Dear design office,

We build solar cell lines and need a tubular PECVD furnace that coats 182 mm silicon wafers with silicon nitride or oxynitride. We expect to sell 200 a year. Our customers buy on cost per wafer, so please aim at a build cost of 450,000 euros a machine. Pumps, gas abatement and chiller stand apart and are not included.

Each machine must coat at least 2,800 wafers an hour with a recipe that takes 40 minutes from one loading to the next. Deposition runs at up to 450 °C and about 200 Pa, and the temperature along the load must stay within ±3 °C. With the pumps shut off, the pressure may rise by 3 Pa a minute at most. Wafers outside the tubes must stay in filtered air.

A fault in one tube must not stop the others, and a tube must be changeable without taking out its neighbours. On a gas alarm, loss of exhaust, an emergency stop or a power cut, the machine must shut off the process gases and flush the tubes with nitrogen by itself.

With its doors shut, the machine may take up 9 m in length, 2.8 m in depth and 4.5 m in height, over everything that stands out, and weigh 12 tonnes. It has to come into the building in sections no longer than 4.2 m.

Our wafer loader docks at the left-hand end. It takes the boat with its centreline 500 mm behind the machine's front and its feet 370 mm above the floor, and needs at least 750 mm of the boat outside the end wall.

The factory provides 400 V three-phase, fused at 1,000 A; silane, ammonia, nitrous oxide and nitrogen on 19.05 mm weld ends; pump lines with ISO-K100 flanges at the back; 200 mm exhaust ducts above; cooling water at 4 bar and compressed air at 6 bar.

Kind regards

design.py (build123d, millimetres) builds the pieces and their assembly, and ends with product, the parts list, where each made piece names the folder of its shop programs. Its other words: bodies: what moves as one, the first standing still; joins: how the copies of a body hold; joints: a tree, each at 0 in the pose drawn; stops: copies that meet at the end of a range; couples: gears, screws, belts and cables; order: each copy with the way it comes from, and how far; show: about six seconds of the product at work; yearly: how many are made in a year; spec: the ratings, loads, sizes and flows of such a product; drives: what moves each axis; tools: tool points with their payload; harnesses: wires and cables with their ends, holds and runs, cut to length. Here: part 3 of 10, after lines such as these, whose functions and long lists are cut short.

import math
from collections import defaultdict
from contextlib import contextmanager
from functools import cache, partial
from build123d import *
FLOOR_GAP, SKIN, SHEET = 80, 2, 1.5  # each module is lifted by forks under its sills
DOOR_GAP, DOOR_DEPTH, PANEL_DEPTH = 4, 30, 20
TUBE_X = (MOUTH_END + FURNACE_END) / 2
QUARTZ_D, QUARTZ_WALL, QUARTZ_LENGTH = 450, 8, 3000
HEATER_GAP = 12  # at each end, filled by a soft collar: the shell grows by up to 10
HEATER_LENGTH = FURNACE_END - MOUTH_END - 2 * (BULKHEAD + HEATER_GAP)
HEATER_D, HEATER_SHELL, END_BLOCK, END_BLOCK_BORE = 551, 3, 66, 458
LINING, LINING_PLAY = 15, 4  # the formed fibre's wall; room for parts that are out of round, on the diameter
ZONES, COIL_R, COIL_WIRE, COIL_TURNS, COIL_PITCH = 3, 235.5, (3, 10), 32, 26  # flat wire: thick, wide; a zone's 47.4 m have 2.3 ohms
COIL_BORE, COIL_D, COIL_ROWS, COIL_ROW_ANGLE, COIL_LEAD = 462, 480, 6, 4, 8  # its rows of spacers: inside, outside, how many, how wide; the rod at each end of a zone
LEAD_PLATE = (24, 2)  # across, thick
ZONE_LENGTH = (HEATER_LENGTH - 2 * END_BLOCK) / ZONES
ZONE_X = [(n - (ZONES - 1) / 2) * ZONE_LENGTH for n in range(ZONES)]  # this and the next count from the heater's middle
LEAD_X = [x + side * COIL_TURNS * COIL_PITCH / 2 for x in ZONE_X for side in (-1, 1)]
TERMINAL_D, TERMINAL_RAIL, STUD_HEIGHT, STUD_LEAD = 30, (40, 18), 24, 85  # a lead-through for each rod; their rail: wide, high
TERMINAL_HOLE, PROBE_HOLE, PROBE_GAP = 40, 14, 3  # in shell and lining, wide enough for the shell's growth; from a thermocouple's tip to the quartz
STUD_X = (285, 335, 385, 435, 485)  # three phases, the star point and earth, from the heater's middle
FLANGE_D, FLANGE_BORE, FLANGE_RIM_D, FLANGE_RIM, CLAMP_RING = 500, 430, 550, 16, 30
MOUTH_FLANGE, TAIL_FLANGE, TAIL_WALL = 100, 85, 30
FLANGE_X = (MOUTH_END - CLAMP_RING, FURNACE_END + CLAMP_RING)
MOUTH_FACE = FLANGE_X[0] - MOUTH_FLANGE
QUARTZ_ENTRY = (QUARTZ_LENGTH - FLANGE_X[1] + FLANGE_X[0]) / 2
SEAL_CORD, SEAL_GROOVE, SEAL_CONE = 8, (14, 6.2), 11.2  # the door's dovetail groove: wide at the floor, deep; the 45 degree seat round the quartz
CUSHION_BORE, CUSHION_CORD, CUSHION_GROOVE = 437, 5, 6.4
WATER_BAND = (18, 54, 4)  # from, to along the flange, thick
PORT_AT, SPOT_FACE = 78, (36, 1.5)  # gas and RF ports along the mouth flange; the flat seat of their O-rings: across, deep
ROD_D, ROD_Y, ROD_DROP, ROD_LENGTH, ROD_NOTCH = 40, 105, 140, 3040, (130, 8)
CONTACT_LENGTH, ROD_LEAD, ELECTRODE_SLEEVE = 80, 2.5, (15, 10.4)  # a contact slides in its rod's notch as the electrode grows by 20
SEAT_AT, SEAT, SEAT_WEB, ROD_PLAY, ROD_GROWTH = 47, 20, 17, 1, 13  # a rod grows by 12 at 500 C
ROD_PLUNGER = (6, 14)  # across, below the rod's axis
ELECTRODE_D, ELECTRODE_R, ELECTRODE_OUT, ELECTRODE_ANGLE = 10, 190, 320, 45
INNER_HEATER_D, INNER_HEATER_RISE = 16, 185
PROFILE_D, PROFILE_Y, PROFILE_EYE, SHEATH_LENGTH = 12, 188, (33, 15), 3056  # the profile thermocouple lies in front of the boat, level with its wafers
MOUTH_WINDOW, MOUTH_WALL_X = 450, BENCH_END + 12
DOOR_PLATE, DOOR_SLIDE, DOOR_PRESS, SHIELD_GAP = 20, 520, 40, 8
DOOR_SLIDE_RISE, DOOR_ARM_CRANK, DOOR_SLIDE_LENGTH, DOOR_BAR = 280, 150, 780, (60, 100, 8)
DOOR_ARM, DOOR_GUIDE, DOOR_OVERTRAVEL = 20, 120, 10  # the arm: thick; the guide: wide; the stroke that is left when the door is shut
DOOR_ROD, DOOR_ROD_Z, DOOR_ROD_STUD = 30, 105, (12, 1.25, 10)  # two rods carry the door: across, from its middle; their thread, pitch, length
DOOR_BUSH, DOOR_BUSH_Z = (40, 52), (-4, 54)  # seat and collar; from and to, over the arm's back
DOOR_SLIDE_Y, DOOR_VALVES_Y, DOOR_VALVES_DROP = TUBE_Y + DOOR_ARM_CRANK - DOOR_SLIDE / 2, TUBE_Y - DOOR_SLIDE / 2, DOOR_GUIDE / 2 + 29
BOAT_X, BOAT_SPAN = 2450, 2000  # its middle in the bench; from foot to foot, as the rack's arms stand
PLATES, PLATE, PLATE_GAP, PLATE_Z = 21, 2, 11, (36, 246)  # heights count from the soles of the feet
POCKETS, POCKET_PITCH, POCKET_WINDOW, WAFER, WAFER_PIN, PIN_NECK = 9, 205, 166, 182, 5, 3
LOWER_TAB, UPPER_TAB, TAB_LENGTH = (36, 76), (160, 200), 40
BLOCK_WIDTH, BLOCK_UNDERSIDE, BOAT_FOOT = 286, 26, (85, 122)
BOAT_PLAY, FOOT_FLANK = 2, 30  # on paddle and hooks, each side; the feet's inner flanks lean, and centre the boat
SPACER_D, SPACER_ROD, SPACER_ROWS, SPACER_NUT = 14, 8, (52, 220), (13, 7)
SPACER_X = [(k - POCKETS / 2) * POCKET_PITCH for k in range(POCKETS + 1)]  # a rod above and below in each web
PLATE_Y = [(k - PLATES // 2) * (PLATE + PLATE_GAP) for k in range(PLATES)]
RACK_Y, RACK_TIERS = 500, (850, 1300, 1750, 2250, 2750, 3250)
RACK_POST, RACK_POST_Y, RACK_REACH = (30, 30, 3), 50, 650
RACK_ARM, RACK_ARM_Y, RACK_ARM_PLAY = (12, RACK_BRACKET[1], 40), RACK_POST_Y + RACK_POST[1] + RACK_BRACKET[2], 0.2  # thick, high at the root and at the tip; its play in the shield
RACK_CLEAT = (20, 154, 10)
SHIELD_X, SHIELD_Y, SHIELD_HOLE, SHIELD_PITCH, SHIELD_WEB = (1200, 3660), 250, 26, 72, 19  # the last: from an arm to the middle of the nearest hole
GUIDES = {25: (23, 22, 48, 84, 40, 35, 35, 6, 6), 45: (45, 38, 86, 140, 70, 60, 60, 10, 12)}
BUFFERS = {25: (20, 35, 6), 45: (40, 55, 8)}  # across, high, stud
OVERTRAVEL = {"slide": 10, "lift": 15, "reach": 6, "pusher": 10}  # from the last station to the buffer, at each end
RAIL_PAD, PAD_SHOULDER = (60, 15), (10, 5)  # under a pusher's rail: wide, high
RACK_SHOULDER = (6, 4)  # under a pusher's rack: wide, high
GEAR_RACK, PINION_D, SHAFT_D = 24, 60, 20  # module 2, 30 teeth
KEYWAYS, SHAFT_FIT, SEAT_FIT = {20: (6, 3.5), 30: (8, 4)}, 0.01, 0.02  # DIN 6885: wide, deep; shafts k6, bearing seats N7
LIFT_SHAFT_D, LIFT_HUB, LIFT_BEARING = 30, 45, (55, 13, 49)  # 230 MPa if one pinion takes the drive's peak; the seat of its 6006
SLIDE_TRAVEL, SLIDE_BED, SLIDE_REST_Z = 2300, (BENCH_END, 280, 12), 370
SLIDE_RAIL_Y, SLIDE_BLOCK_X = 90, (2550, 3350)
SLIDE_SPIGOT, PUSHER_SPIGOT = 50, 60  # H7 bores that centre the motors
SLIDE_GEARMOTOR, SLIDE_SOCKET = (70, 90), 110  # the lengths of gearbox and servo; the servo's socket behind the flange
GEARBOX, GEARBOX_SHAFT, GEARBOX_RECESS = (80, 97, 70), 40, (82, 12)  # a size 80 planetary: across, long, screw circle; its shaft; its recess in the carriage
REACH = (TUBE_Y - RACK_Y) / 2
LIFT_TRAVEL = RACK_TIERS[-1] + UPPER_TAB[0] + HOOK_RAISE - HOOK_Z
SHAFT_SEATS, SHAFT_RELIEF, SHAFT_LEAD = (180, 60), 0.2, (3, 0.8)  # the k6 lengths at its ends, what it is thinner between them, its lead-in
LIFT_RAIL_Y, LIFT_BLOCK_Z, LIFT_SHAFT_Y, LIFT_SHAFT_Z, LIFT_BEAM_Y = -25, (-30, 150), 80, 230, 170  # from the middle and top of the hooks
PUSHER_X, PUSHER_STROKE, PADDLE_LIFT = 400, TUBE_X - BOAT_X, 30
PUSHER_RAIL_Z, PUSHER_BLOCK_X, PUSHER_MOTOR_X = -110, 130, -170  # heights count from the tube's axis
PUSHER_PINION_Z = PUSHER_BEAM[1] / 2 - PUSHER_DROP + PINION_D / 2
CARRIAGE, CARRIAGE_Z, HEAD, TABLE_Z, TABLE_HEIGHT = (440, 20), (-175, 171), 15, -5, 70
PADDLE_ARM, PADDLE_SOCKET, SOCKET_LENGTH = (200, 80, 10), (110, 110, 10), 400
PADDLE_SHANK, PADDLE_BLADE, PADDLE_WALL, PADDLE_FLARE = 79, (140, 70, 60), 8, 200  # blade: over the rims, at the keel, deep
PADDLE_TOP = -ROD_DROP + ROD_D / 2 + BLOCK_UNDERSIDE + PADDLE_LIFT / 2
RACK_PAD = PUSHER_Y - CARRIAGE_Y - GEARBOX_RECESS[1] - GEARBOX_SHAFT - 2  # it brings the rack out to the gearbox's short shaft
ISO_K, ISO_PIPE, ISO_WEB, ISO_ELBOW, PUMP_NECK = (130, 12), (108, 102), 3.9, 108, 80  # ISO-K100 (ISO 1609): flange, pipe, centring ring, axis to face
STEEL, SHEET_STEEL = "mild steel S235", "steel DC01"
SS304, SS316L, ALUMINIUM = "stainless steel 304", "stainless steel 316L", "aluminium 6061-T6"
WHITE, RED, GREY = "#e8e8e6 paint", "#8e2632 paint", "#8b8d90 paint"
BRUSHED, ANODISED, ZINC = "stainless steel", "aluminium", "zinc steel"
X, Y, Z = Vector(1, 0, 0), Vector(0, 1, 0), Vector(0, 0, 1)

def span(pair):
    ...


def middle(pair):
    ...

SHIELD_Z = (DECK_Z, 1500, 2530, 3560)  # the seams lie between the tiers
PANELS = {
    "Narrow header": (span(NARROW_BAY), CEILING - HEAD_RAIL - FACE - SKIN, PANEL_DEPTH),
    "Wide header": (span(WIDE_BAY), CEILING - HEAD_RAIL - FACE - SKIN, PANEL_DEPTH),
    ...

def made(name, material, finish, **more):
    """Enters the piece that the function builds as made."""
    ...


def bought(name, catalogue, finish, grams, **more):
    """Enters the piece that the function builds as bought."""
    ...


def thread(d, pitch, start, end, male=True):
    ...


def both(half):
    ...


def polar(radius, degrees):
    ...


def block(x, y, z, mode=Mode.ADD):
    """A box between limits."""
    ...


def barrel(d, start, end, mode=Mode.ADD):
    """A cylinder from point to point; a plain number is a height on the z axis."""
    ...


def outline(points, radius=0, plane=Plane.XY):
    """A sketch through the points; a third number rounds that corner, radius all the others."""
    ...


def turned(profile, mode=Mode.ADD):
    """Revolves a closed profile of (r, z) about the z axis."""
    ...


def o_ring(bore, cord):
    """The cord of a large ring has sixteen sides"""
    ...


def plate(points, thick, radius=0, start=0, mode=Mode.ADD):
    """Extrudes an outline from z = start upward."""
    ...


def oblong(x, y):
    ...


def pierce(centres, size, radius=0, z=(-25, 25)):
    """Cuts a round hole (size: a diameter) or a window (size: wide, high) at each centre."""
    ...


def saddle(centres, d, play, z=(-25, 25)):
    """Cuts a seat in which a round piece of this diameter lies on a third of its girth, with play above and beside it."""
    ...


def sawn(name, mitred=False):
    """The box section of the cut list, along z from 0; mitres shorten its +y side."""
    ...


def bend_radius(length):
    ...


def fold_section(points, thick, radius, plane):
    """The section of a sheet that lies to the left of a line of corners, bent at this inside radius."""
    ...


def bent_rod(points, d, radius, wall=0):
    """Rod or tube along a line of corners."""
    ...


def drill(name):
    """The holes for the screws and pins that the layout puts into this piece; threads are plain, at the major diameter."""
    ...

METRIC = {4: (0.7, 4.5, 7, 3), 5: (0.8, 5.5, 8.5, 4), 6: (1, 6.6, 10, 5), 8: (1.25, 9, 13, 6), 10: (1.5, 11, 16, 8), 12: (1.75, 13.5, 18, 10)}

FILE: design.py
@made("Rack arm", SS304, BRUSHED)
def make_rack_arm():
    """Reaches back through the shield; its cleat stands between a boat's feet, whose flanks centre on it"""
    (thick, root, tip), reach = RACK_ARM, RACK_REACH - RACK_ARM_Y
    front, back = (RACK_Y - RACK_ARM_Y + y for y in both(RACK_CLEAT[1] / 2))
    cleat = [(back, 0), (back, RACK_CLEAT[2], 2), (front, RACK_CLEAT[2], 2), (front, 0)]
    with BuildPart() as piece:
        plate([(0, 0), (0, -root), (SHIELD_Y + PANEL_DEPTH - RACK_ARM_Y, -root), (reach, -tip, 6), (reach, 0, 6), *cleat], thick, start=-thick / 2)
    return piece.part


def shield(name, bottoms):
    """A sheet with a flange at each side, punched with a diagonal field of holes; its slots take the arms at each of the heights at which it stands."""
    wide, high, deep = PANELS[name]
    columns, rows = (int((size - 3 * SHIELD_HOLE) // (SHIELD_PITCH / 2)) + 1 for size in (wide, high))
    upper, lower = ([z - bottom for z in RACK_TIERS if 0 < z - bottom < high] for bottom in (bottoms[0], bottoms[-1]))
    slot = (RACK_ARM[0] + RACK_ARM_PLAY, RACK_ARM[1] + RACK_ARM_PLAY + upper[0] - lower[0])
    arms = [(BOAT_X + x - middle(SHIELD_X), middle(tops) - (RACK_ARM[1] + high) / 2) for x in both(BOAT_SPAN / 2) for tops in zip(lower, upper)]
    field = [((i - (columns - 1) / 2) * SHIELD_PITCH / 2, (k - (rows - 1) / 2) * SHIELD_PITCH / 2) for i in range(columns) for k in range(i % 2, rows, 2)]
    section = [(wide / 2, -deep), (wide / 2, 0), (-wide / 2, 0), (-wide / 2, -deep)]
    extrude(fold_section(section, SKIN, bend_radius(high), Plane.XZ), high / 2, both=True)
    pierce(arms, slot)
    pierce([(x, y) for x, y in field if all(abs(x - u) > slot[0] / 2 + SHIELD_WEB or abs(y - v) > slot[1] / 2 + SHIELD_WEB for u, v in arms)], SHIELD_HOLE)


@made("Low shield", SS304, "#5d636e steel")
def make_low_shield():
    with BuildPart() as piece:
        shield("Low shield", SHIELD_Z[:1])
    return piece.part


@made("High shield", SS304, "#5d636e steel")
def make_high_shield():
    with BuildPart() as piece:
        shield("High shield", SHIELD_Z[1:3])
    return piece.part


# ================================================================ heater and process tube, all
QUARTZ_R, SHELL_BORE = QUARTZ_D / 2, HEATER_D - 2 * HEATER_SHELL
LINING_BORE, END_BLOCK_D = COIL_D + LINING_PLAY, SHELL_BORE - LINING_PLAY
LINING_D = LINING_BORE + 2 * LINING


def sleeve(outside, inside, z):
    turned(oblong((inside / 2, outside / 2), z))


@made("Heater shell", "aluminium 5052-H32", ANODISED)
def make_heater_shell():
    with BuildPart() as piece:
        sleeve(HEATER_D, SHELL_BORE, both(HEATER_LENGTH / 2))
        drill("Heater shell")
    return piece.part


@made("Heater insulation", "ceramic fibre board", "#efe9da plastic")
def make_heater_insulation():
    with BuildPart() as piece:
        sleeve(LINING_D, LINING_BORE, both(HEATER_LENGTH / 2 - END_BLOCK))
        drill("Heater insulation")
    return piece.part


@bought("Heater blanket", "soft quilted microporous insulating felt, 18 thick, 0.03 W/m K, for 1000 C", "#d9d6cc plastic", 17000)
def make_heater_blanket():
    """Wrapped round the lining and laced down to 13, so that the shell slides over it; let go, it fills the shell. With it a heater loses 2.5 kW at 500 C."""
    with BuildPart() as piece:
        sleeve(SHELL_BORE - 0.2, LINING_D, both(HEATER_LENGTH / 2 - END_BLOCK))
        drill("Heater blanket")
    return piece.part


@made("Heater end block", "ceramic fibre board", "#efe9da plastic")
def make_heater_end_block():
    """Its bore clears a quartz tube that is oval or bowed."""
    with BuildPart() as piece:
        sleeve(END_BLOCK_D, END_BLOCK_BORE, (0, END_BLOCK))
    return piece.part


@bought("Fibre collar", f"soft tube collar of ceramic fibre felt in silica cloth, for a {QUARTZ_D} tube", "#efe9da plastic", 130)
def make_fibre_collar():
    """Packs the gap round the quartz, and gives as the heater grows."""
    with BuildPart() as piece:
        sleeve(HEATER_D, QUARTZ_D, (0, HEATER_GAP))
    return piece.part


HEATER_ALLOY = "kanthal FeCrAl"
HEATING_COIL = f"heating element, FeCrAl flat wire {COIL_WIRE[1]} x {COIL_WIRE[0]}, three zones of {COIL_TURNS} turns in interlocking ceramic spacers, each 230 V 23 kW"


def sector(radii, z, angles):
    """A part of a ring about the z axis."""
    with BuildPart(mode=Mode.PRIVATE) as part:
        revolve(outline(oblong(radii, z), plane=Plane.XZ.rotated((0, 0, angles[0]))), Axis.Z, span(angles))
    return part.part


def wire_bow(angles):
    """The heating wire from one row of spacers to the next, as four straights"""
    inner, outer = ([polar(COIL_R + r, angles[0] + span(angles) * k / 4) for k in range(5)] for r in both(COIL_WIRE[0] / 2))
    with BuildPart(mode=Mode.PRIVATE) as bow:
        plate(outer + inner[::-1], COIL_WIRE[1], start=-COIL_WIRE[1] / 2)
    return bow.part


@bought("Heating coil", HEATING_COIL, "#6b625a steel", 36000, material=HEATER_ALLOY)
def make_heating_coil():
    """Each zone's wire climbs from row to row of spacers, which keep its turns apart and off the lining; its ends carry a lead rod each, with a plate to weld to."""
    pitch, count, climb = 360 / COIL_ROWS, COIL_TURNS * COIL_ROWS, math.degrees(math.atan(COIL_PITCH / (math.tau * COIL_R)))
    reach = pitch / 2 - COIL_ROW_ANGLE / 4
    bows = [Pos(0, 0, (k - count / 2) * COIL_PITCH / COIL_ROWS) * Rot(0, 0, k * pitch) * Rot(climb, 0, 0) for k in range(count + 1)]
    with BuildPart() as zone:
        with PolarLocations(0, COIL_ROWS, pitch / 2):
            add(sector((COIL_BORE / 2, COIL_D / 2), both(ZONE_LENGTH / 2), both(COIL_ROW_ANGLE / 2)))
        for spots, angles in ((bows[:1], (-COIL_ROW_ANGLE, reach)), (bows[-1:], (-reach, COIL_ROW_ANGLE)), (bows[1:-1], both(reach))):
            with Locations(*spots):
                add(wire_bow(angles))
        with Locations(*[end.position for end in (bows[0], bows[-1])]):
            barrel(COIL_LEAD, (COIL_R, 0, 0), (COIL_D / 2, 0, 0))
            barrel(LEAD_PLATE[0], (COIL_D / 2 - LEAD_PLATE[1], 0, 0), (COIL_D / 2, 0, 0))
    with BuildPart() as piece, Locations(*[(0, 0, z) for z in ZONE_X]):
        add(zone.part)
    return piece.part


@bought("Coil terminal", "terminal rail of the heating element: six FeCrAl conductors in ceramic lead-throughs, five M8 studs, 125 A", "#e6dfcf plastic", 5600, material=HEATER_ALLOY)
def make_coil_terminal():
    """Ceramic bushes from the coil's lead rods (z = 0) through the shell; straps in the rail join the zones in star, and the last stud's toothed foot earths the shell."""
    wall, (wide, high) = (HEATER_D - COIL_D) / 2, TERMINAL_RAIL
    with BuildPart() as piece:
        plate(oblong(both(LEAD_X[-1] + TERMINAL_D), both(wide / 2)), high, 6, start=wall)
        with Locations(*[(x, 0) for x in LEAD_X]):
            barrel(TERMINAL_D - 0.2, 0, wall)
        with Locations(*[(-x, 0) for x in STUD_X]):
            barrel(8, wall + high, wall + high + STUD_HEIGHT)
    return piece.part


@bought("Thermocouple", "duplex type K thermocouple (control and over-temperature), M8 x 1 gland", BRUSHED, 120, threads=[thread(8, 1, (0, 0, 0), (0, 0, -8))])
def make_thermocouple():
    """Its spike passes between two turns of the coil to the quartz."""
    tip = QUARTZ_R + PROBE_GAP - HEATER_D / 2
    with BuildPart() as piece:
        turned([(0, tip), (3, tip), (3, -8), (4, -8), (4, 0), (8, 0), (8, 14), (3, 14), (3, 45), (14, 45), (14, 80), (0, 80)])
    return piece.part


@made("Quartz tube", "quartz glass", "clear")
def make_quartz_tube():
    with BuildPart() as piece:
        sleeve(QUARTZ_D, QUARTZ_D - 2 * QUARTZ_WALL, both(QUARTZ_LENGTH / 2))
    return piece.part


SPIGOT, QUARTZ_GAP, CUSHION_GAP = 6, 1.5, 1  # the clamp ring's reach into the flange; what the seals keep between quartz and steel, round it and at its end
TUBE_SEAL_Z, CUSHION_Z = SPIGOT + 0.4 * SEAL_CORD, QUARTZ_ENTRY + 0.4 * CUSHION_CORD
DOOR_SEAL_Z, ROD_END = MOUTH_FLANGE - SEAL_GROOVE[1] / 2, QUARTZ_ENTRY + (ROD_LENGTH - QUARTZ_LENGTH) / 2


def ring(outside, inside, *grooves):
    """A turned ring between two profiles of (r, z), less its grooves."""
    turned([*outside, *inside[::-1]])
    for groove in grooves:
        turned(groove, Mode.SUBTRACT)


# What both flanges share: rim and body, the seats of the two seals, the groove of the end face seal, the water channel
SHOULDER, CONE_R, DOOR_SEAL_R = QUARTZ_ENTRY + CUSHION_GAP, QUARTZ_R + SEAL_CONE, QUARTZ_R + SEAL_CORD / 2
FLANGE_OUTSIDE = [(FLANGE_RIM_D / 2, 0), (FLANGE_RIM_D / 2, FLANGE_RIM), (FLANGE_D / 2, FLANGE_RIM)]
FLANGE_INSIDE = [(CONE_R + 1, 0), (CONE_R, 1), (CONE_R, SPIGOT), (QUARTZ_R + QUARTZ_GAP, SPIGOT + SEAL_CONE - QUARTZ_GAP), (QUARTZ_R + QUARTZ_GAP, SHOULDER), (FLANGE_BORE / 2, SHOULDER)]
FLANGE_GROOVES = (
    oblong((CUSHION_BORE / 2, CUSHION_BORE / 2 + CUSHION_GROOVE), (SHOULDER - 1, QUARTZ_ENTRY + 0.8 * CUSHION_CORD)),
    oblong((FLANGE_D / 2 - 10, FLANGE_D / 2 + 1), (WATER_BAND[0] + 6, WATER_BAND[1] - 6)),
)
DOVETAIL = [(SEAL_GROOVE[0] / 2 - rise * math.tan(math.radians(30)), MOUTH_FLANGE - SEAL_GROOVE[1] + rise) for rise in (0, SEAL_GROOVE[1] + 1)]
DOOR_GROOVE = [(DOOR_SEAL_R + side * half, z) for side in both(1) for half, z in DOVETAIL[::side]]
MOUTH_PROFILE = ([*FLANGE_OUTSIDE, (FLANGE_D / 2, MOUTH_FLANGE)], [*FLANGE_INSIDE, (FLANGE_BORE / 2, MOUTH_FLANGE)], *FLANGE_GROOVES, DOOR_GROOVE)
TAIL_FLOOR = TAIL_FLANGE - TAIL_WALL
TAIL_PROFILE = ([*FLANGE_OUTSIDE, (FLANGE_D / 2, TAIL_FLANGE)], [*FLANGE_INSIDE, (FLANGE_BORE / 2, TAIL_FLOOR), (ISO_PIPE[1] / 2, TAIL_FLOOR), (ISO_PIPE[1] / 2, TAIL_FLANGE)], *FLANGE_GROOVES)
CLAMP_PROFILE = ([(FLANGE_RIM_D / 2, -CLAMP_RING), (FLANGE_RIM_D / 2, 0), (CONE_R - 0.2, 0), (CONE_R - 0.2, SPIGOT)], [(QUARTZ_R + QUARTZ_GAP, z) for z in (-CLAMP_RING, SPIGOT)])


@made("Mouth flange", SS316L, BRUSHED)
def make_mouth_flange():
    """The door's O-ring snaps into a 60 degree dovetail; a hole in it vents the groove and lets the ring be picked out."""
    with BuildPart() as piece:
        ring(*MOUTH_PROFILE)
        pierce([(0, DOOR_SEAL_R)], SEAL_GROOVE[0] + 1, z=(MOUTH_FLANGE - SEAL_GROOVE[1], MOUTH_FLANGE))
        drill("Mouth flange")
    return piece.part


@made("Tail flange", SS316L, BRUSHED)
def make_tail_flange():
    with BuildPart() as piece:
        ring(*TAIL_PROFILE)
        saddle([(y, -ROD_DROP) for y in both(ROD_Y)], ROD_D, ROD_PLAY, z=(TAIL_FLOOR, ROD_END + ROD_GROWTH))
        drill("Tail flange")
    return piece.part

@made("Water band", SS316L, BRUSHED)
def make_water_band():
    """Closes a flange's water channel; G1/8 in at the front, out at the back."""
    with BuildPart() as piece:
        sleeve(FLANGE_D + 2 * WATER_BAND[2], FLANGE_D, WATER_BAND[:2])
        drill("Water band")
    return piece.part


@made("Clamp ring", ALUMINIUM, ANODISED)
def make_clamp_ring():
    with BuildPart() as piece:
        ring(*CLAMP_PROFILE)
        drill("Clamp ring")
    return piece.part


@bought("Tube seal", f"ORING {QUARTZ_D}x{SEAL_CORD}", "black rubber", 134, material="rubber FKM")
def make_tube_seal():
    with BuildPart() as piece:
        o_ring(QUARTZ_D, SEAL_CORD)
    return piece.part


@bought("End face seal", f"ORING {CUSHION_BORE}x{CUSHION_CORD}", "black rubber", 50, material="rubber FKM")
def make_end_face_seal():
    with BuildPart() as piece:
        o_ring(CUSHION_BORE, CUSHION_CORD)
    return piece.part


@made("Rod seat", SS316L, BRUSHED)
def make_rod_seat():
    """A ring in the mouth, with a cradle for each support rod and eyes for the inner heater and the profile thermocouple."""
    rise = (PROFILE_EYE[1] - PROFILE_D) / 2
    with BuildPart() as piece:
        with BuildSketch():
            Circle(FLANGE_BORE / 2)
            Circle(FLANGE_BORE / 2 - SEAT_WEB, mode=Mode.SUBTRACT)
            with Locations(*[(y, -ROD_DROP - 35) for y in both(ROD_Y)]):
                Rectangle(56, 50)
            SlotCenterPoint((0, FLANGE_BORE / 2), (0, INNER_HEATER_RISE), INNER_HEATER_D + 2 * SEAT_WEB)
            SlotCenterPoint((FLANGE_BORE / 2, rise), (PROFILE_Y, rise), PROFILE_EYE[0])
            Circle(FLANGE_BORE / 2, mode=Mode.INTERSECT)
        extrude(amount=SEAT)
        saddle([(y, -ROD_DROP) for y in both(ROD_Y)], ROD_D, ROD_PLAY, z=(0, ROD_END - SEAT_AT))
        pierce([(0, INNER_HEATER_RISE + 0.5)], INNER_HEATER_D + 1)
        pierce([(PROFILE_Y, rise)], PROFILE_EYE[1])
    return piece.part


@bought("Support rod", "alumina support rod 40 x 3040, with a ground flat and a spring plunger in each end", "#f1ece0 plastic", 14500, material="ceramic Al2O3")
def make_support_rod():
    """The plungers keep it midway between its cooled seats, and give as it grows."""
    with BuildPart() as piece:
        barrel(ROD_D, *both(ROD_LENGTH / 2))
        chamfer(piece.edges().filter_by(GeomType.CIRCLE), ROD_LEAD)
        with Locations((0, -ROD_PLUNGER[1])):
            barrel(ROD_PLUNGER[0], *both((ROD_LENGTH + ROD_GROWTH) / 2))
        block(both(ROD_D), (ROD_D / 2 - ROD_NOTCH[1], ROD_D), [BOAT_SPAN / 2 + z for z in both(ROD_NOTCH[0] / 2)], Mode.SUBTRACT)
    return piece.part


CONTACT_GAP, CONTACT_FLAT, CONTACT_X, CONTACT_SKIRT = ROD_D / 2 + 0.2, ROD_D / 2 - ROD_NOTCH[1], (-ROD_D / 2 - 6, ROD_D / 2 + 19), -1
CONTACT_EAR = (polar(ELECTRODE_R, ELECTRODE_ANGLE)[0] - ROD_Y, ROD_DROP - polar(ELECTRODE_R, ELECTRODE_ANGLE)[1])


@made("Boat contact", "stainless steel 310", BRUSHED)
def make_boat_contact():
    """Sits astride the flat of a rod, flush with its top; a boat's foot lands on it, and the electrode is welded into its ear."""
    with BuildPart() as piece:
        block(CONTACT_X, (CONTACT_SKIRT, ROD_D / 2), both(CONTACT_LENGTH / 2))
        block(both(CONTACT_GAP), (CONTACT_SKIRT, CONTACT_FLAT), both(CONTACT_LENGTH), Mode.SUBTRACT)
        pierce([CONTACT_EAR], ELECTRODE_D + 0.1, z=both(CONTACT_LENGTH))
    return piece.part


def electrode(foot_x):
    """The corners of a springy rod: a leg out through the mouth flange along y, and a run along x into the contact under a foot."""
    return [(0, ELECTRODE_OUT - ELECTRODE_R, 0), (0, 0, 0), (foot_x + CONTACT_LENGTH / 2 + 5 - FLANGE_X[0] + PORT_AT, 0, 0)]


SHORT_ELECTRODE, LONG_ELECTRODE, ELECTRODE_BEND = electrode(TUBE_X - BOAT_SPAN / 2), electrode(TUBE_X + BOAT_SPAN / 2), 15


@made("Short electrode", "stainless steel 310", BRUSHED)
def make_short_electrode():
    with BuildPart() as piece:
        bent_rod(SHORT_ELECTRODE, ELECTRODE_D, ELECTRODE_BEND)
    return piece.part


@made("Long electrode", "stainless steel 310", BRUSHED)
def make_long_electrode():
    with BuildPart() as piece:
        bent_rod(LONG_ELECTRODE, ELECTRODE_D, ELECTRODE_BEND)
    return piece.part


def electrode_sleeve(corners):
    """Keeps the plasma off an electrode from its bend to its contact, and carries its weight."""
    sleeve(*ELECTRODE_SLEEVE, (ELECTRODE_BEND - 1.8, corners[-1][0] - CONTACT_LENGTH - 5))


@bought("Short sleeve", "alumina tube 15 x 10.4, cut to length", "#f1ece0 plastic", 170, material="ceramic Al2O3")
def make_short_sleeve():
    with BuildPart() as piece:
        electrode_sleeve(SHORT_ELECTRODE)
    return piece.part


@bought("Long sleeve", "alumina tube 15 x 10.4, full length", "#f1ece0 plastic", 890, material="ceramic Al2O3")
def make_long_sleeve():
    with BuildPart() as piece:
        electrode_sleeve(LONG_ELECTRODE)
    return piece.part


@bought("RF feedthrough", "insulated vacuum gland M24 x 1.5 for a 10 mm electrode, alumina and FKM, 2 kV 80 A", "#e6dfcf plastic", 260, threads=[thread(24, 1.5, (0, 0, 0), (0, 0, -20))])
def make_rf_feedthrough():
    r = ELECTRODE_D / 2
    with BuildPart() as piece:
        turned([(r, -40), (9, -40), (9, -20), (12, -20), (12, 0), (17, 0), (17, 24), (11, 24), (11, 45), (r, 45)])
    return piece.part


@bought("Inner heater", "heating rod in a gas-tight alumina sheath 16 x 3056, with a duplex type K thermocouple for its own control and cut-out, M24 x 1.5 vacuum gland, 230 V 6 kW", "#f1ece0 plastic", 2300, threads=[thread(24, 1.5, (0, 0, 0), (0, 0, -20))])
def make_inner_heater():
    """The ceramic sags by 3 and doesn't creep; its tip slides 18 further through the rod seat's eye when hot."""
    r, tip = INNER_HEATER_D / 2, -SHEATH_LENGTH
    with BuildPart() as piece:
        turned([(0, tip), (r, tip), (r, -20), (12, -20), (12, 0), (18, 0), (18, 20), (12, 20), (12, 70), (0, 70)])
    return piece.part


@bought("Profile thermocouple", f"three-point type K profile thermocouple in a gas-tight alumina sheath {PROFILE_D} x {SHEATH_LENGTH}, M16 x 1.5 vacuum gland", "#f1ece0 plastic", 950, threads=[thread(16, 1.5, (0, 0, 0), (0, 0, -20))])
def make_profile_thermocouple():
    """A junction in each zone reads the load beside it, and trims that zone; the boat shades it from the inner heater."""
    r = PROFILE_D / 2
    with BuildPart() as piece:
        turned([(0, -SHEATH_LENGTH), (r, -SHEATH_LENGTH, 4), (r, -20), (8, -20), (8, 0), (13, 0), (13, 14), (10, 14), (10, 60), (0, 60)])
    return piece.part


# ================================================================ tube doors, all
SLIDE_TOP, PRESS_BODY, PRESS_FLANGE = 50, 80, (58, 70)  # along x: the rodless cylinder over its carriage, the pressing cylinder, its flange
PRESS_SECTION, PRESS_SCREWS = (54, 124), (40, 45)
DOOR_SLIDE_X = MOUTH_WALL_X + DOOR_BAR[0]
ARM_X = DOOR_SLIDE_X + SLIDE_TOP
PRESS_X = ARM_X + DOOR_ARM - PRESS_FLANGE[0]
RODLESS = f"rodless air cylinder, bore 32, stroke {DOOR_SLIDE}, with a heavy-duty twin-rail guide (roll 450 N m), end switches and a bus node with two 5/2 valves, 24 V 3 W"
GUIDED = f"guided air cylinder, bore 40, stroke {DOOR_PRESS + DOOR_OVERTRAVEL}, with front flange, spring-applied rod lock, floating joint M20 and end switches"


@bought("Door slide cylinder", RODLESS, ANODISED, 11500)
def make_door_slide_cylinder():
    half = DOOR_SLIDE_LENGTH / 2
    with BuildPart() as piece:
        block(both(half), both(DOOR_GUIDE / 2), (0, 36))
        for side in both(1):
            block((side * (half - 30), side * half), both(DOOR_GUIDE / 2 + 3), (0, 48))
        for y, z in (([y - DOOR_VALVES_DROP for y in both(16)], (2, 44)), ((-DOOR_VALVES_DROP, -DOOR_GUIDE / 2), (2, 12))):  # the valves, on a foot that the carriage passes over
            block((DOOR_VALVES_Y - DOOR_SLIDE_Y, DOOR_VALVES_Y - DOOR_SLIDE_Y + 110), y, z)
        drill("Door slide cylinder")
    return piece.part


@bought("Door slide carriage", RODLESS, "blackened steel", 3600)
def make_door_slide_carriage():
    half = (DOOR_SLIDE_LENGTH - DOOR_SLIDE) / 2 - 30
    with BuildPart() as piece:
        block(both(half), both(DOOR_GUIDE / 2 + 11), (14, SLIDE_TOP))
        block(both(half), both(DOOR_GUIDE / 2 + 0.05), (0, 36.05), Mode.SUBTRACT)
        drill("Door slide carriage")
    return piece.part


DOOR_RODS = [(0, y) for y in both(DOOR_ROD_Z)]


@made("Door arm", STEEL, GREY)
def make_door_arm():
    """The pressing cylinder stands through its window, between the bushes that carry the door."""
    top, (front, back), end = DOOR_SLIDE_RISE + DOOR_GUIDE / 2, (DOOR_ARM_CRANK + y for y in both(95)), DOOR_ROD_Z + 45
    with BuildPart() as piece:
        plate([(-60, -end), (60, -end), (back, top - DOOR_GUIDE), (back, top), (front, top), (-60, end)], DOOR_ARM, 12)
        pierce([(0, 0)], tuple(size + 8 for size in PRESS_SECTION), 10)
        pierce(DOOR_RODS, DOOR_BUSH[0])
        drill("Door arm")
    return piece.part


@bought("Door guide bushes", f"pair of flanged steel guide bushes {DOOR_ROD} x {DOOR_BUSH[0]} x {span(DOOR_BUSH_Z)} with dry-running PTFE liners", "steel", 960)
def make_door_guide_bushes():
    """Their play of 0.1 lets the door seat flat, and tips its rim by 0.4 at most. A pair stands as one item"""
    inner, seat, collar, (back, front) = DOOR_ROD / 2 + 0.05, DOOR_BUSH[0] / 2 + SEAT_FIT, DOOR_BUSH[1] / 2, DOOR_BUSH_Z
    with BuildPart() as bush:
        turned([(inner, back), (seat - 1, back), (seat, back + 2), (seat, DOOR_ARM), (collar, DOOR_ARM), (collar, front), (inner, front)])
    with BuildPart() as piece, Locations(*DOOR_RODS):
        add(bush.part)
    return piece.part


@bought("Door guide rods", f"pair of hardened and ground stainless guide shafts {DOOR_ROD}, one end M12 x 1.25 with thread lock", "chrome", 1150, threads=[thread(*DOOR_ROD_STUD[:2], (*spot, 0), (*spot, -DOOR_ROD_STUD[2])) for spot in DOOR_RODS])
def make_door_guide_rods():
    """They bear the door's weight and keep it square, so that the cylinder only pushes and pulls. A pair stands as one item"""
    r, (stud, pitch, depth), end = DOOR_ROD / 2, DOOR_ROD_STUD, MOUTH_FACE - DOOR_PLATE - ARM_X - DOOR_BUSH_Z[0] + 1
    with BuildPart() as rod:
        turned([(0, -depth), (stud / 2, -depth), (stud / 2, 0), (r, 0), (r, end - 1), (r - 1, end), (0, end)])
        with BuildSketch(Plane.XY.offset(end)):
            RegularPolygon(METRIC[stud][3] / 2, 6, major_radius=False)
        extrude(amount=-depth, mode=Mode.SUBTRACT)
    with BuildPart() as piece, Locations(*DOOR_RODS):
        add(rod.part)
    return piece.part


@bought("Door press cylinder", GUIDED, ANODISED, 1900)
def make_door_press_cylinder():
    with BuildPart() as piece:
        block(both(PRESS_SECTION[0] / 2), both(PRESS_SECTION[1] / 2), (0, PRESS_BODY))
        block(both(PRESS_SCREWS[0] + 10), both(PRESS_SECTION[1] / 2), PRESS_FLANGE)
        barrel(40, 8, 20 + DOOR_PRESS + DOOR_OVERTRAVEL, Mode.SUBTRACT)
        barrel(16.1, 20, PRESS_BODY, Mode.SUBTRACT)
        pierce([(0, y) for y in both(43)], 20.1, z=(2, PRESS_BODY))
        drill("Door press cylinder")
    return piece.part


DOOR_BACK = MOUTH_FACE - DOOR_PLATE - PRESS_X  # from the foot of the pressing cylinder


@bought("Door press rod", GUIDED, "chrome", 1100, threads=[thread(20, 1.5, (0, 0, DOOR_BACK), (0, 0, DOOR_BACK + 11))])
def make_door_press_rod():
    yoke = PRESS_BODY + DOOR_PRESS + 1
    with BuildPart() as piece:
        turned([(0, 8 + DOOR_PRESS), (19.95, 8 + DOOR_PRESS), (19.95, 20 + DOOR_PRESS), (8, 20 + DOOR_PRESS), (8, yoke), (24, yoke), (24, DOOR_BACK), (10, DOOR_BACK), (10, DOOR_BACK + 11), (0, DOOR_BACK + 11)])
        block(both(26), both(60), (yoke, yoke + 10))
        with Locations(*[(0, y) for y in both(43)]):
            barrel(20, 4 + DOOR_PRESS, yoke)
    return piece.part


DOOR_PROFILE = ([(30, -SHIELD_GAP), (30, 0), (FLANGE_D / 2, 0), (FLANGE_D / 2, DOOR_PLATE - 4), (FLANGE_D / 2 - 4, DOOR_PLATE)], [(0, -SHIELD_GAP), (0, DOOR_PLATE)])


@made("Tube door", SS316L, BRUSHED)
def make_tube_door():
    """Its sealing face is z = 0; the boss on it carries the heat shield."""
    with BuildPart() as piece:
        ring(*DOOR_PROFILE)
        drill("Tube door")
    return piece.part


@made("Door heat shield", "stainless steel 310", "chrome")
def make_door_heat_shield():
    with BuildPart() as piece:
        sleeve(FLANGE_BORE - 20, 20, (0, SKIN))
    return piece.part


# ================================================================ graphite boat, all
TAB_END, TIE_ROD_D, TIE_ROD_HOLE, SPACER_HOLE = (BOAT_SPAN + TAB_LENGTH) / 2, 8, 8.2, SPACER_ROD + 0.1
PIN_REACH, WAFER_PLAY = (WAFER + PIN_NECK) / 2, 0.4  # between the two side pins, whose heads lap by 0.9
GRAPHITE = "#3c3d40 plastic"
PLATE_BODY, WINDOW_CORNER = TAB_END - 2 * TAB_LENGTH, 8
PLATE_OUTLINE = [
    (-TAB_END, PLATE_Z[0]), (PLATE_BODY, PLATE_Z[0], 8), (PLATE_BODY, UPPER_TAB[0], 30), (TAB_END, UPPER_TAB[0]), (TAB_END, UPPER_TAB[1]), (PLATE_BODY, UPPER_TAB[1], 25),
    (PLATE_BODY, PLATE_Z[1], 8), (-PLATE_BODY, PLATE_Z[1], 8), (-PLATE_BODY, LOWER_TAB[1], 30), (-TAB_END, LOWER_TAB[1]),
]
POCKET_CENTRES = [((k - POCKETS // 2) * POCKET_PITCH, middle(PLATE_Z)) for k in range(POCKETS)]
WAFER_PINS = [(x + along, z + up) for x, z in POCKET_CENTRES for along, up in ((-65, -PIN_REACH), (45, -PIN_REACH), (PIN_REACH, 50), (-PIN_REACH - WAFER_PLAY, -60))]
SPACERS = [(x, z) for x in SPACER_X for z in SPACER_ROWS]
TAB_HOLES = [(-BOAT_SPAN / 2, middle(LOWER_TAB)), (BOAT_SPAN / 2, middle(UPPER_TAB))]


@made("Boat plate", "graphite", GRAPHITE)
def make_boat_plate():
    """An electrode with nine pockets, a low tab at one end and a high one at the other; every second plate is turned end for end."""
    with BuildPart() as piece:
        plate(PLATE_OUTLINE, PLATE, start=-PLATE / 2)
        pierce(POCKET_CENTRES, (POCKET_WINDOW, POCKET_WINDOW), WINDOW_CORNER)
        pierce(TAB_HOLES, TIE_ROD_HOLE)
        pierce(SPACERS, SPACER_HOLE)
        pierce(WAFER_PINS, WAFER_PIN)
    return piece.part


POLE_Y = {"Outer pole": PLATE_Y[0::2], "Inner pole": PLATE_Y[1::2]}
FOOT_SADDLE = PADDLE_BLADE[0] / 2 + BOAT_PLAY
FLANK_HEIGHT = (BOAT_FOOT[0] - FOOT_SADDLE) / math.tan(math.radians(FOOT_FLANK))


def foot_block(pole):
    """Two feet astride the paddle, and the cheek against which the tie rod squeezes the tabs of one pole; y is up from the soles."""
    half, cheek, (inner, outer), (seat, top) = BLOCK_WIDTH / 2, POLE_Y[pole][-1] + PLATE / 2, BOAT_FOOT, LOWER_TAB
    foot = [(FOOT_SADDLE, BLOCK_UNDERSIDE), (FOOT_SADDLE, FLANK_HEIGHT), (inner, 0), (outer, 0), (outer, BLOCK_UNDERSIDE), (half, BLOCK_UNDERSIDE)]
    plate([*[(-x, z) for x, z in foot[::-1]], *foot, (half, top), (cheek, top), (cheek, seat), (-half, seat)], TAB_LENGTH, start=-TAB_LENGTH / 2)
    barrel(TIE_ROD_HOLE, *[(x, middle(LOWER_TAB), 0) for x in (cheek, half)], Mode.SUBTRACT)


@made("Front foot block", "graphite", GRAPHITE)
def make_front_foot_block():
    with BuildPart() as piece:
        foot_block("Outer pole")
    return piece.part


@made("Rear foot block", "graphite", GRAPHITE)
def make_rear_foot_block():
    with BuildPart() as piece:
        foot_block("Inner pole")
    return piece.part


CONNECTORS = f"graphite connector blocks {TAB_LENGTH} x {TAB_LENGTH} for a boat with {PLATE_GAP} mm gaps"


def connectors(pole, on_foot):
    """Loose blocks between the tabs of one pole and outside them, but for the place of a foot block's cheek. One stack stands as one item"""
    faces = [-BLOCK_WIDTH / 2, *[y + side for y in POLE_Y[pole] for side in both(PLATE / 2)], *[BLOCK_WIDTH / 2] * (not on_foot)]
    for across in zip(faces[0::2], faces[1::2]):
        block(across, both(TAB_LENGTH / 2), both(TAB_LENGTH / 2))
    barrel(TIE_ROD_HOLE, *[(x, 0, 0) for x in both(BLOCK_WIDTH / 2)], Mode.SUBTRACT)


@bought("Front foot connectors", f"set of 11 {CONNECTORS}", GRAPHITE, 700, material="graphite")
def make_front_foot_connectors():
    with BuildPart() as piece:
        connectors("Outer pole", on_foot=True)
    return piece.part


@bought("Rear foot connectors", f"set of 10 {CONNECTORS}", GRAPHITE, 670, material="graphite")
def make_rear_foot_connectors():
    with BuildPart() as piece:
        connectors("Inner pole", on_foot=True)
    return piece.part


@bought("Front head connectors", f"set of 11 {CONNECTORS}", GRAPHITE, 740, material="graphite")
def make_front_head_connectors():
    with BuildPart() as piece:
        connectors("Inner pole", on_foot=False)
    return piece.part


@bought("Rear head connectors", f"set of 12 {CONNECTORS}", GRAPHITE, 735, material="graphite")
def make_rear_head_connectors():
    with BuildPart() as piece:
        connectors("Outer pole", on_foot=False)
    return piece.part


TIE_ROD_END, TIE_THREAD, TIE_CHAMFER, BOAT_NUT = BLOCK_WIDTH / 2 + 12, 16, 0.8, (17, 10)


@made("Tie rod", "graphite", GRAPHITE, threads=[thread(TIE_ROD_D, 1.25, (0, 0, side * (TIE_ROD_END - TIE_THREAD)), (0, 0, side * TIE_ROD_END)) for side in both(1)])
def make_tie_rod():
    with BuildPart() as piece:
        barrel(TIE_ROD_D, *both(TIE_ROD_END))
        chamfer(piece.edges().filter_by(GeomType.CIRCLE), TIE_CHAMFER)
    return piece.part


@made("Boat nut", "graphite", GRAPHITE, threads=[thread(TIE_ROD_D, 1.25, (0, 0, 0), (0, 0, BOAT_NUT[1]), male=False)])
def make_boat_nut():
    with BuildPart() as piece:
        with BuildSketch():
            RegularPolygon(BOAT_NUT[0] / 2, 6, major_radius=False)
            Circle(TIE_ROD_D / 2, mode=Mode.SUBTRACT)
        extrude(amount=BOAT_NUT[1])
    return piece.part


STACK_HALF, ALUMINA = PLATE_Y[-1] + PLATE / 2, "#f1ece0 plastic"
SPACER_ROD_END = STACK_HALF + SPACER_NUT[1]
SPACER_THREADS = [thread(SPACER_ROD, 1.25, (x, 0, side * (STACK_HALF - 3)), (x, 0, side * SPACER_ROD_END)) for x in SPACER_X for side in both(1)]


@bought("Spacer rods", f"set of {len(SPACER_X)} alumina boat rods, both ends M8", ALUMINA, 540, material="ceramic Al2O3", threads=SPACER_THREADS)
def make_spacer_rods():
    """They pass close holes in all plates, and so make one rigid boat of the two poles. A row stands as one item, and so do its spacers and nuts"""
    with BuildPart() as piece, Locations(*[(x, 0) for x in SPACER_X]):
        barrel(SPACER_ROD, *both(SPACER_ROD_END))
    return piece.part


@bought("Plate spacers", f"set of {len(SPACER_X) * (PLATES - 1)} alumina boat spacers for {PLATE_GAP} mm gaps", ALUMINA, 880, material="ceramic Al2O3")
def make_plate_spacers():
    with BuildPart() as spacer:
        sleeve(SPACER_D, SPACER_HOLE, (0, PLATE_GAP))
    with BuildPart() as piece, Locations(*[(x, 0, y + PLATE / 2) for x in SPACER_X for y in PLATE_Y[:-1]]):
        add(spacer.part)
    return piece.part


@bought("Spacer nuts", f"set of {len(SPACER_X)} alumina nuts, M8", ALUMINA, 26, material="ceramic Al2O3", threads=[thread(SPACER_ROD, 1.25, (x, 0, 0), (x, 0, SPACER_NUT[1]), male=False) for x in SPACER_X])
def make_spacer_nuts():
    with BuildPart() as piece:
        with BuildSketch(), Locations(*[(x, 0) for x in SPACER_X]):
            RegularPolygon(SPACER_NUT[0] / 2, 6, major_radius=False)
            Circle(SPACER_ROD / 2, mode=Mode.SUBTRACT)
        extrude(amount=SPACER_NUT[1])
    return piece.part


PIN_END = [((WAFER_PIN + SHAFT_FIT) / 2, PLATE / 2), (PIN_NECK / 2, PLATE / 2), (PIN_NECK / 2, 1.4), (WAFER_PIN / 2 - 0.1, 2.2), (0, 2.2)]


@bought("Wafer pins", f"set of {len(WAFER_PINS)} double-headed graphite boat pins", GRAPHITE, 5, material="graphite")
def make_wafer_pins():
    """Two under each wafer and one at each side, with a neck for a wafer on both faces of the plate; the heads pass the hole. Those of one plate stand as one item"""
    with BuildPart() as pin:
        turned([*[(r, -z) for r, z in PIN_END[::-1]], *PIN_END])
    with BuildPart() as piece, Locations(*WAFER_PINS):
        add(pin.part)
    return piece.part


@bought("Wafer", "silicon solar wafer M10, 182 x 182 x 0.18", "#27386b plastic", 14, material="crystal silicon", prop=True)
def make_wafer():
    """One of the boat's 360"""
    with BuildPart() as piece:
        plate(oblong(both(WAFER / 2), both(WAFER / 2)), 0.18)
        chamfer(piece.edges().filter_by(Axis.Z), 7.5)
    return piece.part


# ================================================================ guides, racks, motors and bearings of the boat handling
def guide_name(size):
    return f"profile rail linear guide size {size} (ISO 12090), blocks with wipers and grease nipples"


def rail_section(size, play=0):
    wide, high = GUIDES[size][0] / 2 + play, GUIDES[size][1]
    side = [(wide, 0), (wide, 0.35 * high), (wide - 0.12 * high, 0.47 * high), (wide - 0.12 * high, 0.62 * high), (wide, 0.74 * high), (wide, high + play)]
    return outline([*side, *[(-y, z) for y, z in side[::-1]]], plane=Plane.YZ)


def guide_block(size):
    """Stands over its rail, which runs along x on z = 0."""
    wide, length, high = GUIDES[size][2:5]
    block(both(0.37 * length), both(wide / 2), (0.14 * high, high))
    block(both(length / 2), both(wide / 2 - 1), (0.14 * high, high - 3))
    extrude(rail_section(size, 0.03), length, both=True, mode=Mode.SUBTRACT)


# Rails: size, length; racks: length. Both lie centred along x.
RAILS = {
    "Pusher rail": (45, PUSHER_STROKE + 2 * OVERTRAVEL["pusher"] + 2 * PUSHER_BLOCK_X + GUIDES[45][3]),
    "Slide rail": (25, SLIDE_TRAVEL + 2 * OVERTRAVEL["slide"] + span(SLIDE_BLOCK_X) + GUIDES[25][3]),
    "Lift rail": (25, LIFT_TRAVEL + 2 * OVERTRAVEL["lift"] + span(LIFT_BLOCK_Z) + GUIDES[25][3]),
    "Reach rail": (25, 2 * REACH + 2 * OVERTRAVEL["reach"] + GUIDES[25][3]),
}
GEAR_RACKS = {"Pusher rack": PUSHER_STROKE + 2 * OVERTRAVEL["pusher"] + PINION_D, "Lift rack": LIFT_TRAVEL + 2 * OVERTRAVEL["lift"] + PINION_D, "Reach rack": 2 * REACH + 2 * OVERTRAVEL["reach"] + PINION_D / 2}
RACK_SET = "rack and pinion set, module 2, 30 teeth, hardened, with key and set screw"


def guide_rail(name):
    size, length = RAILS[name]
    extrude(rail_section(size), length / 2 - 1, both=True)
    drill(name)


def gear_rack(name):
    """Its pitch line is y = 0; the teeth aren't drawn."""
    block(both(GEAR_RACKS[name] / 2), (-GEAR_RACK, -0.2), (0, GEAR_RACK))
    drill(name)


@bought("Pusher rail", guide_name(45), "steel", 35600)
def make_pusher_rail():
    with BuildPart() as piece:
        guide_rail("Pusher rail")
    return piece.part


@bought("Slide rail", guide_name(25), "steel", 10200)
def make_slide_rail():
    with BuildPart() as piece:
        guide_rail("Slide rail")
    return piece.part


@bought("Lift rail", guide_name(25), "steel", 10200)
def make_lift_rail():
    with BuildPart() as piece:
        guide_rail("Lift rail")
    return piece.part


@bought("Reach rail", guide_name(25), "steel", 2800)
def make_reach_rail():
    with BuildPart() as piece:
        guide_rail("Reach rail")
    return piece.part


@bought("Pusher rack", RACK_SET, "blackened steel", 13000)
def make_pusher_rack():
    with BuildPart() as piece:
        gear_rack("Pusher rack")
    return piece.part


@bought("Lift rack", RACK_SET, "blackened steel", 12500)
def make_lift_rack():
    with BuildPart() as piece:
        gear_rack("Lift rack")
    return piece.part


@bought("Reach rack", RACK_SET, "blackened steel", 3500)
def make_reach_rack():
    with BuildPart() as piece:
        gear_rack("Reach rack")
    return piece.part


@bought("Large guide block", guide_name(45), "steel", 3200)
def make_large_guide_block():
    with BuildPart() as piece:
        guide_block(45)
        drill("Large guide block")
    return piece.part


@bought("Guide block", guide_name(25), "steel", 510)
def make_guide_block():
    with BuildPart() as piece:
        guide_block(25)
        drill("Guide block")
    return piece.part


def hub_key(z, d=SHAFT_D):
    """The parallel key that comes with a hub."""
    wide, deep = KEYWAYS[d]
    block(both(wide / 2), (d / 2 - deep, d / 2 + 1), z)


def keyway(z, d=SHAFT_D):
    wide, deep = KEYWAYS[d]
    block(both(wide / 2), (d / 2 - deep, d), z, Mode.SUBTRACT)


def keyed_pinion(d):
    hub = d / 2 + 10
    turned([(d / 2, 2), (PINION_D / 2, 2), (PINION_D / 2, 22), (hub, 22), (hub, 36), (d / 2, 36)])
    hub_key((4, 34), d)
    barrel(6, (0, hub - 1, 29), (0, hub + 2, 29))  # the set screw over the key


@bought("Pinion", RACK_SET, "blackened steel", 480)
def make_pinion():
    with BuildPart() as piece:
        keyed_pinion(SHAFT_D)
    return piece.part


@bought("Lift pinion", RACK_SET, "blackened steel", 480)
def make_lift_pinion():
    with BuildPart() as piece:
        keyed_pinion(LIFT_SHAFT_D)
    return piece.part


def buffer(size):
    d, high, stud = BUFFERS[size]
    turned([(0, -10), (stud / 2, -10), (stud / 2, 0), (d / 2, 0), (d / 2, high, 2), (0, high)])


@bought("Large buffer", "stop buffer 40 x 55, polyurethane on a steel core, M8", "#b9bbbd plastic", 160, threads=[thread(8, 1.25, (0, 0, 0), (0, 0, -10))])
def make_large_buffer():
    with BuildPart() as piece:
        buffer(45)
    return piece.part


@bought("Buffer", "stop buffer 20 x 35, polyurethane on a steel core, M6", "#c9772a plastic", 40, threads=[thread(6, 1, (0, 0, 0), (0, 0, -10))])
def make_buffer():
    with BuildPart() as piece:
        buffer(25)
    return piece.part


def servo_body(side, start, length, plane=Plane.XY):
    """A servo motor's square housing and its encoder cap, along the plane's normal."""
    extrude(outline(oblong(both(side / 2), both(side / 2)), side / 8, plane.offset(start)), length - 25, dir=plane.z_dir)
    barrel(side - 8, *[plane.origin + plane.z_dir * (start + length - z) for z in (25, 0)])


SERVO_SOCKET, SOCKET_BOSS = 65, 8  # the M17 socket of a motor: behind its flange, over its housing


def motor_socket(foot, out):
    barrel(22, Vector(foot) - out, Vector(foot) + out * SOCKET_BOSS)


@bought("Shaft bearing outer ring", "BEARING 6004", "steel", 48)
def make_shaft_bearing_outer_ring():
    with BuildPart() as piece:
        sleeve(42, 27.6, (0, 12))
    return piece.part


@bought("Shaft bearing inner ring", "BEARING 6004", "steel", 21)
def make_shaft_bearing_inner_ring():
    with BuildPart() as piece:
        sleeve(27, 20, (0, 12))
    return piece.part


@bought("Lift bearing outer ring", "BEARING 6006", "steel", 80)
def make_lift_bearing_outer_ring():
    with BuildPart() as piece:
        sleeve(55, 38.6, (0, 13))
    return piece.part


@bought("Lift bearing inner ring", "BEARING 6006", "steel", 38)
def make_lift_bearing_inner_ring():
    with BuildPart() as piece:
        sleeve(38, 30, (0, 13))
    return piece.part


@bought("Screw bearing outer ring", "BEARING 6001", "steel", 15)
def make_screw_bearing_outer_ring():
    with BuildPart() as piece:
        sleeve(28, 17.7, (0, 8))
    return piece.part


@bought("Screw bearing inner ring", "BEARING 6001", "steel", 7)
def make_screw_bearing_inner_ring():
    with BuildPart() as piece:
        sleeve(17.1, 12, (0, 8))
    return piece.part


# ================================================================ pushers but for their hoods
PUSHER_MOTOR = "servo motor 230 V 750 W with absolute encoder and 10:1 planetary gearbox"
LIFT_TABLE = f"enclosed lift table actuator, stroke {PADDLE_LIFT}, twin size 35 guides, ball screw 25 x 5, belt 2:1, servo 230 V 400 W with brake"


PAD_HALF, PAD_EDGE = RAILS["Pusher rail"][1] / 2 + BUFFERS[45][0], -GUIDES[45][0] / 2


@made("Rail pad", STEEL, WHITE)
def make_rail_pad():
    """Welded on a pusher's beam, and then milled: the rail lies on its face and stands on its shoulder."""
    low = PAD_EDGE - PAD_SHOULDER[0]
    with BuildPart() as piece:
        block(both(PAD_HALF), (low, low + RAIL_PAD[0]), (0, RAIL_PAD[1]))
        block(both(PAD_HALF), (low, PAD_EDGE), (0, RAIL_PAD[1] + PAD_SHOULDER[1]))
        drill("Rail pad")
    return piece.part


@made("Rack pad", STEEL, WHITE)
def make_rack_pad():
    """Welded on a pusher's beam, and milled in one set-up with the rail's pad: the two shoulders keep the pinion's centre distance all along."""
    along, low = both(GEAR_RACKS["Pusher rack"] / 2), -GEAR_RACK - RACK_SHOULDER[0]
    with BuildPart() as piece:
        block(along, (low, 0), (0, RACK_PAD))
        block(along, (low, -GEAR_RACK), (0, RACK_PAD + RACK_SHOULDER[1]))
        drill("Rack pad")
    return piece.part


@made("Pusher carriage", ALUMINIUM, GREY)
def make_pusher_carriage():
    with BuildPart() as piece:
        plate(oblong(both(CARRIAGE[0] / 2), CARRIAGE_Z), CARRIAGE[1], 12, start=-CARRIAGE[1])
        pierce([(PUSHER_MOTOR_X, PUSHER_PINION_Z)], PUSHER_SPIGOT)
        pierce([(PUSHER_MOTOR_X, PUSHER_PINION_Z)], GEARBOX_RECESS[0], z=(-GEARBOX_RECESS[1], 0))
        drill("Pusher carriage")
    return piece.part


@bought("Pusher motor case", PUSHER_MOTOR, GREY, 5200)
def make_pusher_motor_case():
    with BuildPart() as piece:
        barrel(PUSHER_SPIGOT - 0.06, -3, 0)
        barrel(GEARBOX[0], 0, GEARBOX[1])
        servo_body(80, GEARBOX[1], 130)
        motor_socket(*MOTOR_SOCKETS["Pusher motor case"])
        barrel(SHAFT_D + 0.1, -3, 30, Mode.SUBTRACT)
        drill("Pusher motor case")
    return piece.part


@bought("Pusher motor shaft", PUSHER_MOTOR, "steel", 170)
def make_pusher_motor_shaft():
    with BuildPart() as piece:
        tip, r = -GEARBOX_SHAFT, (SHAFT_D + SHAFT_FIT) / 2
        turned([(0, tip), (r - SHAFT_LEAD[1], tip), (r, tip + 2), (r, tip + 34), (13, tip + 34), (13, -4), (r, -4), (r, 30), (0, 30)])
        keyway((tip, tip + 34))
    return piece.part


TABLE_HALF = 100  # of the moving table's length
# Where each motor has its socket, and which way that looks
MOTOR_SOCKETS = {
    "Pusher motor case": ((0, 40, GEARBOX[1] + 20 + SERVO_SOCKET), Y),
    "Paddle lift case": ((150, TABLE_HALF - SERVO_SOCKET, 33), X),
    "Slide motor case": ((30, 0, SLIDE_SOCKET), X),
    "Lift motor case": ((-150 - SERVO_SOCKET, 0, 15), -Z),
}


@bought("Paddle lift case", LIFT_TABLE, GREY, 11000)
def make_paddle_lift_case():
    """Base, end blocks, the cover over rails and screw, and the motor beside them; y = 0 is the middle of the raised table."""
    ends = (-TABLE_HALF - PADDLE_LIFT, TABLE_HALF)
    with BuildPart() as piece:
        block(both(85), (ends[0] - 30, ends[1] + 30), (0, 55))
        block(both(85), ends, (15, 55), Mode.SUBTRACT)
        block(both(72), ends, (15, 44))
        block((-25, 150), (ends[1] + 30, ends[1] + 55), (2, 64))
        servo_body(60, 0, 160, Plane((120, ends[1] + 30, 33), X, -Y))
        motor_socket(*MOTOR_SOCKETS["Paddle lift case"])
        drill("Paddle lift case")
    return piece.part


@bought("Paddle lift table", LIFT_TABLE, GREY, 6000)
def make_paddle_lift_table():
    with BuildPart() as piece:
        block(both(85), both(TABLE_HALF), (20, TABLE_HEIGHT))
        block(both(72.05), both(TABLE_HALF), (0, 44.05), Mode.SUBTRACT)
        drill("Paddle lift table")
    return piece.part


@made("Paddle head", STEEL, GREY)
def make_paddle_head():
    with BuildPart() as piece:
        plate(oblong(both(PADDLE_ARM[0] / 2 + 15), (PADDLE_TOP - 35, TABLE_Z + TABLE_HALF)), HEAD, 10, start=-HEAD)
        drill("Paddle head")
    return piece.part


@made("Paddle arm", STEEL, GREY)
def make_paddle_arm():
    with BuildPart() as piece:
        sawn("Paddle arm")
    return piece.part
